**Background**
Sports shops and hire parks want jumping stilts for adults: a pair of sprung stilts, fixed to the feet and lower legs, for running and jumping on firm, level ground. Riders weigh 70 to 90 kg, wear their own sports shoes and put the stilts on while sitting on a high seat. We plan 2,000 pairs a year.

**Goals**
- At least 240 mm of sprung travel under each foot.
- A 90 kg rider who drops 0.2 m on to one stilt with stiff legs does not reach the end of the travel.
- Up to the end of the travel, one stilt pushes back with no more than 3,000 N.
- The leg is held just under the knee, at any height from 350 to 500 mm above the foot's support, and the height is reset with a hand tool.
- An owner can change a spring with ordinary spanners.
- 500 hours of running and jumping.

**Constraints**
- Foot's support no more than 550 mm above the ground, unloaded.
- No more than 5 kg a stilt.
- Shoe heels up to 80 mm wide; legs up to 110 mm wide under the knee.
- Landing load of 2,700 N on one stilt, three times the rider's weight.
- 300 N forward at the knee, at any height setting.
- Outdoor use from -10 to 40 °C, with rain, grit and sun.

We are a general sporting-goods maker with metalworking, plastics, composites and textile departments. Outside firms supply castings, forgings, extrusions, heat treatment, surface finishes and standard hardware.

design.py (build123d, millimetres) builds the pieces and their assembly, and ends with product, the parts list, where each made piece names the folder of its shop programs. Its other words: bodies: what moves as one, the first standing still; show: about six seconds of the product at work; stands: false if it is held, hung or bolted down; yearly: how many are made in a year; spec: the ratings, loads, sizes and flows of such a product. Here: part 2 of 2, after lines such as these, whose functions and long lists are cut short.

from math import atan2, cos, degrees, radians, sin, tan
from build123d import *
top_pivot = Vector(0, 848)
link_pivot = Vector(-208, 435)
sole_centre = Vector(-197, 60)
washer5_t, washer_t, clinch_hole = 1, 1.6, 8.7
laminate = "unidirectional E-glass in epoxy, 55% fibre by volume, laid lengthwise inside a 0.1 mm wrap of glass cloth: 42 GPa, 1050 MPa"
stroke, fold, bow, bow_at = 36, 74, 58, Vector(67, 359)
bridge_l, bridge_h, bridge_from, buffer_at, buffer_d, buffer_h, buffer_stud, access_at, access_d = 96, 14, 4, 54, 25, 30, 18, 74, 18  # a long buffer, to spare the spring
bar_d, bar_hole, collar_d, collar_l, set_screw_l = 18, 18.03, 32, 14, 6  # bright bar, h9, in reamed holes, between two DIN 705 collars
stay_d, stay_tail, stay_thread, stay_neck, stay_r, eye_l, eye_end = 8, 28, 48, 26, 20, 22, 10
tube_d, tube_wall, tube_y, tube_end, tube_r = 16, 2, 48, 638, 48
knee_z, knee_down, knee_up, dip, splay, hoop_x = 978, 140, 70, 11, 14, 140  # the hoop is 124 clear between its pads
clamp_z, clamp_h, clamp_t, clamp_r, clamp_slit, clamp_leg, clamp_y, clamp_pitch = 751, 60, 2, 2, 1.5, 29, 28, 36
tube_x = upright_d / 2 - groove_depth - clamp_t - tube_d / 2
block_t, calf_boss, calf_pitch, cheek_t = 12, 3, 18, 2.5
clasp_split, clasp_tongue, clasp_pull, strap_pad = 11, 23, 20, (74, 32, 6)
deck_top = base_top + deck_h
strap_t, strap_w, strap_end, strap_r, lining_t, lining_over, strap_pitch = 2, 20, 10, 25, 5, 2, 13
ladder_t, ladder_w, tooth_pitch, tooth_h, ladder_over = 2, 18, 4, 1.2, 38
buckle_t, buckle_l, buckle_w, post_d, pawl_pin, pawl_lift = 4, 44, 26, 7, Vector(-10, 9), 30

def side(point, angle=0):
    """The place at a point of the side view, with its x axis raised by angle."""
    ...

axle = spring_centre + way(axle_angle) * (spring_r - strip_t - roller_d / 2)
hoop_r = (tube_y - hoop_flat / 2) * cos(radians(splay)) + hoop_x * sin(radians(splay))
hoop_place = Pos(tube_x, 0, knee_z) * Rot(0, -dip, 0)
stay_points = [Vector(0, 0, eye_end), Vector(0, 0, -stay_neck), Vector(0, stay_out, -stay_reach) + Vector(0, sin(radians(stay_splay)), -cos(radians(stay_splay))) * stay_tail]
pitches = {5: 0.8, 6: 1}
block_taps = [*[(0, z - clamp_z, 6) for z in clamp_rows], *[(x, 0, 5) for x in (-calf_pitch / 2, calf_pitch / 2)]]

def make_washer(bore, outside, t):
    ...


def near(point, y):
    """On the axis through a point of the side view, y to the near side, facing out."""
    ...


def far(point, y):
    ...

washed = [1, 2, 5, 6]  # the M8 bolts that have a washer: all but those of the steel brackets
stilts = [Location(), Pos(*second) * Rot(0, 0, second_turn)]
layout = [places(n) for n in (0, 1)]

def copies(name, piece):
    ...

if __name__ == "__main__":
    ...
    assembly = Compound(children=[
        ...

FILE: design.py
        *copies("Spacing washer", make_washer(13, 24, 3)),  # Spacing washer

        *copies("Washer M8", make_washer(8.4, 16, washer_t)),  # Washer M8
        *copies("Washer M6", make_washer(6.4, 12, washer_t)),  # Washer M6
        *copies("Washer M5", make_washer(5.3, 10, washer5_t)),  # Washer M5
    ])


def named(n, name, *which):
    """The names of a piece's copies in stilt n: all, or those with the given numbers."""
    count = len(layout[n][name])
    return [f"{name}-{n * count + k}" for k in which or range(1, count + 1)]


def stilt_product(n):
    """Bodies, joins, joints and order of one stilt."""
    tag, stilt = ("near", "far")[n], stilts[n]
    some = lambda name, *which: named(n, name, *which)
    one = lambda name, k=1: named(n, name, k)[0]
    every = lambda *names: [copy for name in names for copy in named(n, name)]
    spot = lambda place: list((stilt * place).position)
    out = lambda place: list(Plane(stilt * place).z_dir)
    across, up, down, back = out(far(axle, 0)), [0, 0, 1], [0, 0, -1], out(Rot(0, 90, 0))
    come = lambda copies, direction, travel: {"put": copies, "from": direction, "travel": travel}
    slip = lambda name, which, travel: [come(some(name, k), out(layout[n][name][k - 1]), travel) for k in which]
    washer = lambda k: [washed.index(k) + 1] if k in washed else []
    pivot = lambda k: [one(name, k) for name in ("Pivot sleeve", "Pivot bolt", "Lock nut M8")] + [one("Washer M8", w) for w in washer(k)]
    bracket = lambda k: [one("Spring bracket", k), *[c for name in ("Spring bolt", "Washer M6", "Lock nut M6") for c in some(name, 2 * k - 1, 2 * k)]]
    nutted = lambda k: slip("Washer M8", washer(k), 20) + slip("Lock nut M8", [k], 20)
    bushed = lambda pair, k: slip("Bush", [2 * pair - 1, 2 * pair], 10) + slip("Pivot sleeve", [k], 50)
    group = lambda name, steps: {"group": f"{tag} {name}", "steps": steps}
    fit = lambda name, direction, travel: come([f"@{tag} {name}"], direction, travel)
    hollow = out(side(axle, 45))
    bodies = {
        f"{tag} link": every("Link", "Buffer bridge", "Buffer") + some("Lock nut M6", 5) + pivot(1) + pivot(2),
        # Within the hoof, the spring's foot turns 8 degrees on its pivot, and the roller rolls 5 mm along the wear strip
        f"{tag} hoof": every("Hoof channel", "Sole plate", "Sole", "Elastic pad", "Roller", "Leaf spring", "Wear strip", "Strike block", "Axle bush") + some("Bush", 3, 4) + pivot(3) + bracket(1),
        f"{tag} spring head": every("Spacing washer") + pivot(4) + bracket(2),
        f"{tag} knee bar": every("Knee bar", "Knee sleeve", "Knee strap", "Adjusting strap", "Strap pad", "Knee clasp", "Blind rivet", "Rivet washer", "Tube plug"),
        f"{tag} clasp plug": some("Clasp plug"),
        # The bindings bend, swing on their screws, and are drawn up through the buckles by 28 mm at the toe and 88 at the instep
        f"{tag} toe lever": some("Buckle lever", 1), f"{tag} instep lever": some("Buckle lever", 2)}
    joins = [
        [one("Sole plate"), one("Hoof channel"), "weld"], [one("Buffer bridge"), one("Link"), "weld"],  # TIG fillets
        [one("Sole"), one("Sole plate"), "glue"], [one("Elastic pad"), one("Hoof channel"), "glue"], [one("Wear strip"), one("Leaf spring"), "glue"],
        [one("Calf pad"), one("Calf plate"), "glue"], [one("Toe pad"), one("Toe strap"), "sew"], [one("Instep pad"), one("Instep strap"), "sew"],
        [one("Knee sleeve"), one("Knee bar"), "overmould"], *[[plug, one("Knee bar"), "press"] for plug in some("Tube plug")],
        [one("Knee strap"), one("Knee clasp"), "sew"], [one("Strap pad"), one("Knee strap"), "sew"],
        [one("Adjusting strap"), one("Clasp plug"), "tie"],  # wound round both bars of the plug's lock; its tail is pulled or let out for legs 100 to 145 deep
        *[[one("Leaf spring"), end, "glue"] for end in some("Spring bracket")],  # bedded in epoxy as they are bolted on, so that they can't fret the plies; a spare spring comes with them
        [one("Strike block"), one("Leaf spring"), "glue"],  # in the same epoxy
        *[[one("Clinch nut", k), one("Tube clamp", clamp), "press"] for k, clamp in zip(range(1, 5), (2, 2, 1, 1))],
        *[[rivet, held, "stake"] for rivet, strap in zip(some("Blind rivet"), every("Adjusting strap", "Knee strap")) for held in (strap, one("Knee bar"))],  # its own mandrel upsets it inside the tube
        *[[bush, one(seat), "press"] for bush, seat in zip(every("Bush", "Axle bush"), ["Foot base"] * 2 + ["Hoof channel"] * 2 + ["Upright"] * 2 + ["Hoof channel"] * 2)]]
    joints = [
        # The rider's weight drives the stroke. The spring returns it, and its free shape ends the return.
        {"name": f"{tag} stroke", "type": "hinge", "on": "frames", "moves": f"{tag} link", "at": spot(side(link_pivot)), "axis": out(near(axle, 0)), "range": [0, stroke], "holds_by": "load"},
        {"name": f"{tag} axle", "type": "hinge", "on": f"{tag} link", "moves": f"{tag} hoof", "at": spot(side(axle)), "axis": across, "range": [0, fold]},
        # The spring bends along its whole length, and its head turns 42 degrees on the top pivot
        {"name": f"{tag} bow", "type": "hinge", "on": f"{tag} hoof", "moves": f"{tag} spring head", "at": spot(side(bow_at)), "axis": across, "range": [-bow, 0], "flexes": one("Leaf spring")},
        {"name": f"{tag} knee height", "type": "slide", "on": "frames", "moves": f"{tag} knee bar", "at": spot(Pos(tube_x, tube_y, clamp_z)), "axis": up, "range": [-knee_down, knee_up],
         "comes_out": True, "holds_by": [one("Tube clamp"), one("Knee bar")]},  # both clamps hold it; going down, it ends where its bends meet them
        {"name": f"{tag} clasp", "type": "slide", "on": f"{tag} knee bar", "moves": f"{tag} clasp plug", "at": spot(layout[n]["Clasp plug"][0]), "axis": across, "range": [0, clasp_pull],
         "comes_out": True, "holds_by": [one("Knee clasp"), one("Clasp plug")]},  # the socket gives way on its webbing too, and then both halves swing aside
        *[{"name": f"{tag} {name} release", "type": "hinge", "on": "frames", "moves": f"{tag} {name} lever", "at": spot(place * side(pawl_pin)), "axis": out(place * near(pawl_pin, 0)),
           "range": [0, pawl_lift], "holds_by": [one("Buckle", k), one("Buckle lever", k)]} for k, name, place in zip((1, 2), ("toe", "instep"), layout[n]["Buckle"])]]
    order = [
        group("hoof", [{"put": some("Hoof channel")}, come(some("Sole plate"), down, 50), come(some("Sole"), down, 50), come(some("Elastic pad"), hollow, 50), *bushed(2, 3), *slip("Axle bush", [1, 2], 10)]),
        group("spring", [{"put": some("Leaf spring")}, come(some("Wear strip"), hollow, 20), *slip("Spring bracket", [1, 2], 40),
                         *slip("Spring bolt", range(1, 5), 30), *slip("Washer M6", range(1, 5), 15), *slip("Lock nut M6", range(1, 5), 15), *slip("Strike block", [1], 20)]),
        group("leg", [{"put": [f"@{tag} hoof"]}, fit("spring", hollow, 80), *slip("Pivot bolt", [3], 70), *nutted(3), come(some("Roller"), hollow, 30), *slip("Pivot sleeve", [2], 50)]),
        group("link", [{"put": some("Link")}, *slip("Buffer bridge", [1], 20), *slip("Buffer", [1], 20), *slip("Lock nut M6", [5], 45)]),
        group("upright", [{"put": some("Upright")}, *bushed(3, 4), *slip("Spacing washer", [1, 2], 10), *slip("Frame spacer", [1, 2], 40)]),
        *[group(f"stay {k}", [{"put": some("Stay", k)}, come(some("Stay lock nut", k), out(layout[n]["Stay nut"][k - 1]), 45)]) for k in (1, 2)],
        *[group(f"clamp {k}", [{"put": some("Tube clamp", k)}, *slip("Clinch nut", nuts, 10)]) for k, nuts in ((1, (3, 4)), (2, (1, 2)))],
        group("knee strap", [{"put": every("Knee clasp", "Clasp plug")}, {"put": every("Knee strap", "Adjusting strap"), "in_place": "threaded"}, *slip("Strap pad", [1], 10),
                             come(some("Rivet washer"), out(hoop_place), 25)]),
        group("knee bar", [{"put": some("Knee bar")}, come(some("Knee sleeve"), up, 40), fit("knee strap", up, 40), *slip("Blind rivet", [1, 2], 10), *slip("Tube plug", [1, 2], 15)]),  # the sleeve is foamed on in its mould
        *[group(f"{name} binding", [{"put": some(f"{name} strap")}, come(some(f"{name} pad"), out(layout[n][f"{name} strap"][0]), 60),
                                    come([one("Buckle", k), one("Buckle lever", k)], out(layout[n]["Buckle"][k - 1]), 10), *slip("Washer M5", [4 + k], 10), *slip("Buckle screw", [k], 12),  # with thread lock
                                    {"put": some(f"{name} ladder"), "in_place": "threaded"}]) for k, name in ((1, "Toe"), (2, "Instep"))],
        come(some("Foot base"), up, 20), *bushed(1, 1), come(some("Cross bar"), across, 120),
        *slip("Collar", [1, 2], 70), *slip("Set screw", [1, 2], 15),
        *[fit(f"stay {k}", out(layout[n]["Stay lock nut"][k - 1]), 45) for k in (1, 2)], *slip("Stay nut", [1, 2], 40),
        fit("upright", back, 60), *[step for k in (1, 2) for step in (*slip("Frame bolt", [k], 60), *nutted(4 + k))],  # the stays' nuts then set it square
        come(some("Clamp plate"), back, 20), *slip("Calf spacer", [1], 20), *slip("Washer M6", [5, 6], 10), *slip("Plate bolt", [1, 2], 55),
        fit("clamp 1", across, 60), fit("clamp 2", out(near(axle, 0)), 60), *slip("Clamp screw", range(1, 5), 30),
        *slip("Calf plate", [1], 20), *slip("Calf screw", [1, 2], 20), *slip("Calf pad", [1], 10),  # with thread lock
        fit("link", down, 50), *slip("Pivot bolt", [1], 70), *nutted(1),
        fit("leg", back, 80), *slip("Pivot bolt", [2, 4], 70), *nutted(2), *nutted(4),
        {"put": some("Deck"), "path": [[0, 0, 26], [-120 * v for v in back]]}, {"put": some("Heel cup"), "path": [[0, 0, 2], [-120 * v for v in back]]},
        *slip("Deck screw", range(1, 5), 30), *slip("Lock nut M5", range(1, 5), 40),
        fit("Toe binding", up, 50), fit("Instep binding", out(side(axle, 60)), 120),
        *slip("Washer M5", range(1, 5), 5), *slip("Strap screw", range(1, 5), 20), *[{"put": some("Lock nut M5", k), "path": [[9.5 * v for v in out(layout[n]["Lock nut M5"][k - 1])], [-45 * v for v in out(side(axle, -45))]]} for k in range(5, 9)],
        fit("knee bar", up, 160)]
    return {"bodies": bodies, "joins": joins, "joints": joints, "order": order,
            "loops": [{"between": [f"{tag} spring head", "frames"], "at": spot(side(top_pivot)), "axis": across}],
            "slings": [[one("Adjusting strap"), f"{tag} knee bar", f"{tag} clasp plug"]],
            "stops": [{"joint": f"{tag} stroke", "at": stroke, "between": [one("Buffer"), one("Strike block")]}],  # met at 3.1 times the weight of a 90 kg rider
            "carries": [{"on": some("Deck"), "newtons": 900}]}  # a rider of 90 kg on one foot


halves = [stilt_product(n) for n in (0, 1)]

made = {
    "Foot base": ("aluminium 6061-T6", "aluminium"), "Upright": ("aluminium 6061-T6", "aluminium"), "Cross bar": ("steel C45", "zinc steel"), "Stay": ("structural steel S355", "#1c4fb4 paint"),
    "Leaf spring": ("bakelite", "#0b1540 plastic"),
    "Spring bracket": ("structural steel S355", "zinc steel"), "Wear strip": ("PET", "white plastic"),
    "Hoof channel": ("aluminium 5052-H32", "aluminium"), "Sole plate": ("aluminium 5052-H32", "aluminium"), "Sole": ("rubber EPDM", "#a87c48 rubber"), "Elastic pad": ("rubber NR", "black rubber"),
    "Roller": ("acetal (POM)", "white plastic"), "Link": ("aluminium 5052-H32", "aluminium"), "Buffer bridge": ("aluminium 5052-H32", "aluminium"),
    "Pivot sleeve": ("stainless steel 303", "stainless steel"), "Frame spacer": ("aluminium 6061-T6", "aluminium"), "Calf spacer": ("aluminium 6061-T6", "black anodised aluminium"),
    "Knee bar": ("aluminium 6061-T6", "aluminium"), "Knee sleeve": ("foam", "#0e1634 rubber"), "Strap pad": ("foam", "#0e1634 rubber"),  # skinned foam
    "Knee strap": ("fabric", "black fabric"), "Adjusting strap": ("fabric", "black fabric"),  # woven polyester webbing
    "Tube clamp": ("structural steel S355", "black paint"), "Clamp plate": ("aluminium 6061-T6", "black anodised aluminium"), "Calf plate": ("PA6-GF30", "black plastic"), "Calf pad": ("foam", "#fa1c1c rubber"),
    "Deck": ("PA6-GF30", "black plastic"), "Heel cup": ("PA6-GF30", "black plastic"),
    **{f"{name} {part}": look for name in ("Toe", "Instep") for part, look in (("strap", ("PP", "#10142a plastic")), ("pad", ("foam", "#fa1c1c rubber")), ("ladder", ("TPU", "#10142a plastic")))},  # all red pads are faced with cloth
    "Strike block": ("aluminium 6061-T6", "black anodised aluminium")}
stay_run = (stay_points[1] - stay_points[2]).normalized() * stay_thread
threads = {
    "Stay": [{"male": True, "d": stay_d, "pitch": 1.25, "from": list(stay_points[2]), "to": list(stay_points[2] + stay_run)}],
    "Calf spacer": [{"male": False, "d": d, "pitch": pitches[d], "from": [x, y, 0], "to": [x, y, -block_t]} for x, y, d in block_taps]}
standard = {
    "Pivot bolt": "ISO4017 M8x65", "Frame bolt": "ISO4017 M8x55", "Spring bolt": "ISO4017 M6x25", "Plate bolt": "ISO4017 M6x50",
    "Clamp screw": "ISO4762 M6x25", "Clinch nut": "CLINCH M6", "Set screw": "ISO4026 M6x6", "Strap screw": "ISO7380 M5x16", "Buckle screw": "ISO7380 M5x6",
    "Deck screw": "ISO10642 M5x25", "Calf screw": "ISO10642 M5x16", "Stay nut": "ISO4032 M8", "Stay lock nut": "ISO4035 M8", "Lock nut M8": "ISO7040 M8", "Lock nut M6": "ISO7040 M6",
    "Lock nut M5": "ISO7040 M5", "Washer M8": "ISO7089 M8", "Washer M6": "ISO7089 M6", "Washer M5": "ISO7089 M5"}
buckle = {"bought": "ratchet buckle for 18 mm ladder strap, with sprung pawl", "material": "PA6-GF30", "finish": "black plastic"}
clasp = {"bought": "side-release buckle 25 mm, with ladder lock", "material": "acetal (POM)", "finish": "black plastic"}

product = {
    "name": "Jumping stilts",
    "yearly": 2000,
    "pieces": {
        **{name: {"folder": name.lower().replace(" ", "_"), "material": material, "finish": finish, "threads": threads.get(name, [])} for name, (material, finish) in made.items()},
        "Leaf spring": {"folder": "leaf_spring", "laminate": laminate, "material": made["Leaf spring"][0], "finish": made["Leaf spring"][1]},
        **{name: {"bought": size, "finish": "zinc flake steel"} for name, size in standard.items()},
        "Spacing washer": {"bought": "nylon washer 13 x 24 x 3", "material": "PA6", "finish": "white plastic", "grams": 1},
        "Bush": {"bought": "ISO 3547 flanged plain bearing 12 x 14 x 7, steel-backed, PTFE-lined, 140 MPa", "material": "steel DC01", "finish": "zinc steel", "grams": 3},
        "Axle bush": {"bought": "short flanged plain bearing 12 x 14 x 4, steel-backed, PTFE-lined, 140 MPa", "material": "steel DC01", "finish": "zinc steel", "grams": 2},
        "Collar": {"bought": "DIN 705 A set collar 18", "material": "free-cutting steel 11SMnPb30", "finish": "zinc steel", "grams": 59,
                   "threads": [{"male": False, "d": 6, "pitch": 1, "from": [collar_d / 2, 0, 0], "to": [bar_d / 2, 0, 0]}]},
        "Buffer": {"bought": "conical rubber buffer 25 x 30 with M6 stud", "material": "rubber", "finish": "black rubber", "grams": 23, "threads": [{"male": True, "d": 6, "pitch": 1, "from": [0, 0, 0], "to": [0, 0, -buffer_stud]}]},
        "Buckle": {**buckle, "grams": 14, "threads": [{"male": False, "d": 5, "pitch": 0.8, "from": [0, 0, -ladder_t / 2], "to": [0, 0, -ladder_t / 2 - buckle_t - strap_t]}]},
        "Buckle lever": {**buckle, "grams": 8},
        "Knee clasp": {**clasp, "grams": 5}, "Clasp plug": {**clasp, "grams": 4},
        "Tube plug": {"bought": "ribbed plug for tube 16 x 2", "material": "LDPE", "finish": "light grey plastic", "grams": 1},
        "Rivet washer": {"bought": "back-up washer 5 x 12.7 x 1.6 for blind rivets", "material": "aluminium 5052-H32", "finish": "aluminium", "grams": 0.5},
        "Blind rivet": {"bought": "blind rivet 4.8 x 12, large flange", "material": "aluminium 5052-H32", "finish": "aluminium", "grams": 1}},
    "bodies": {"frames": ["Foot base-1"], **halves[0]["bodies"], **halves[1]["bodies"]},
    **{key: halves[0][key] + halves[1][key] for key in ("joins", "joints", "loops", "slings", "stops", "order", "carries")},
    "show": [
        *[{"move": {"near knee height": height, "far knee height": height}, "seconds": 0.6} for height in (-knee_down / 2, 0)],
        *[{"move": {"near stroke": a, "far stroke": b}, "seconds": 1} for a, b in ((stroke, 0), (0, stroke), (0, 0), (stroke, stroke), (0, 0))]],
    "spec": {"size": [None, None, 980], "grams": 8900, "use": "outdoor", "celsius": [-10, 40],
             "loads": [{"on": "Knee bar-1", "newtons": 300, "way": [-1, 0, 0], "at": list((hoop_place * Pos(-hoop_x - hoop_r, 0)).position)},
                       {"on": "Deck-1", "newtons": 2700, "way": [0, 0, -1], "at": [sole_centre.X, 0, deck_top]}]},  # a landing, which the sole takes
    "stands": False}
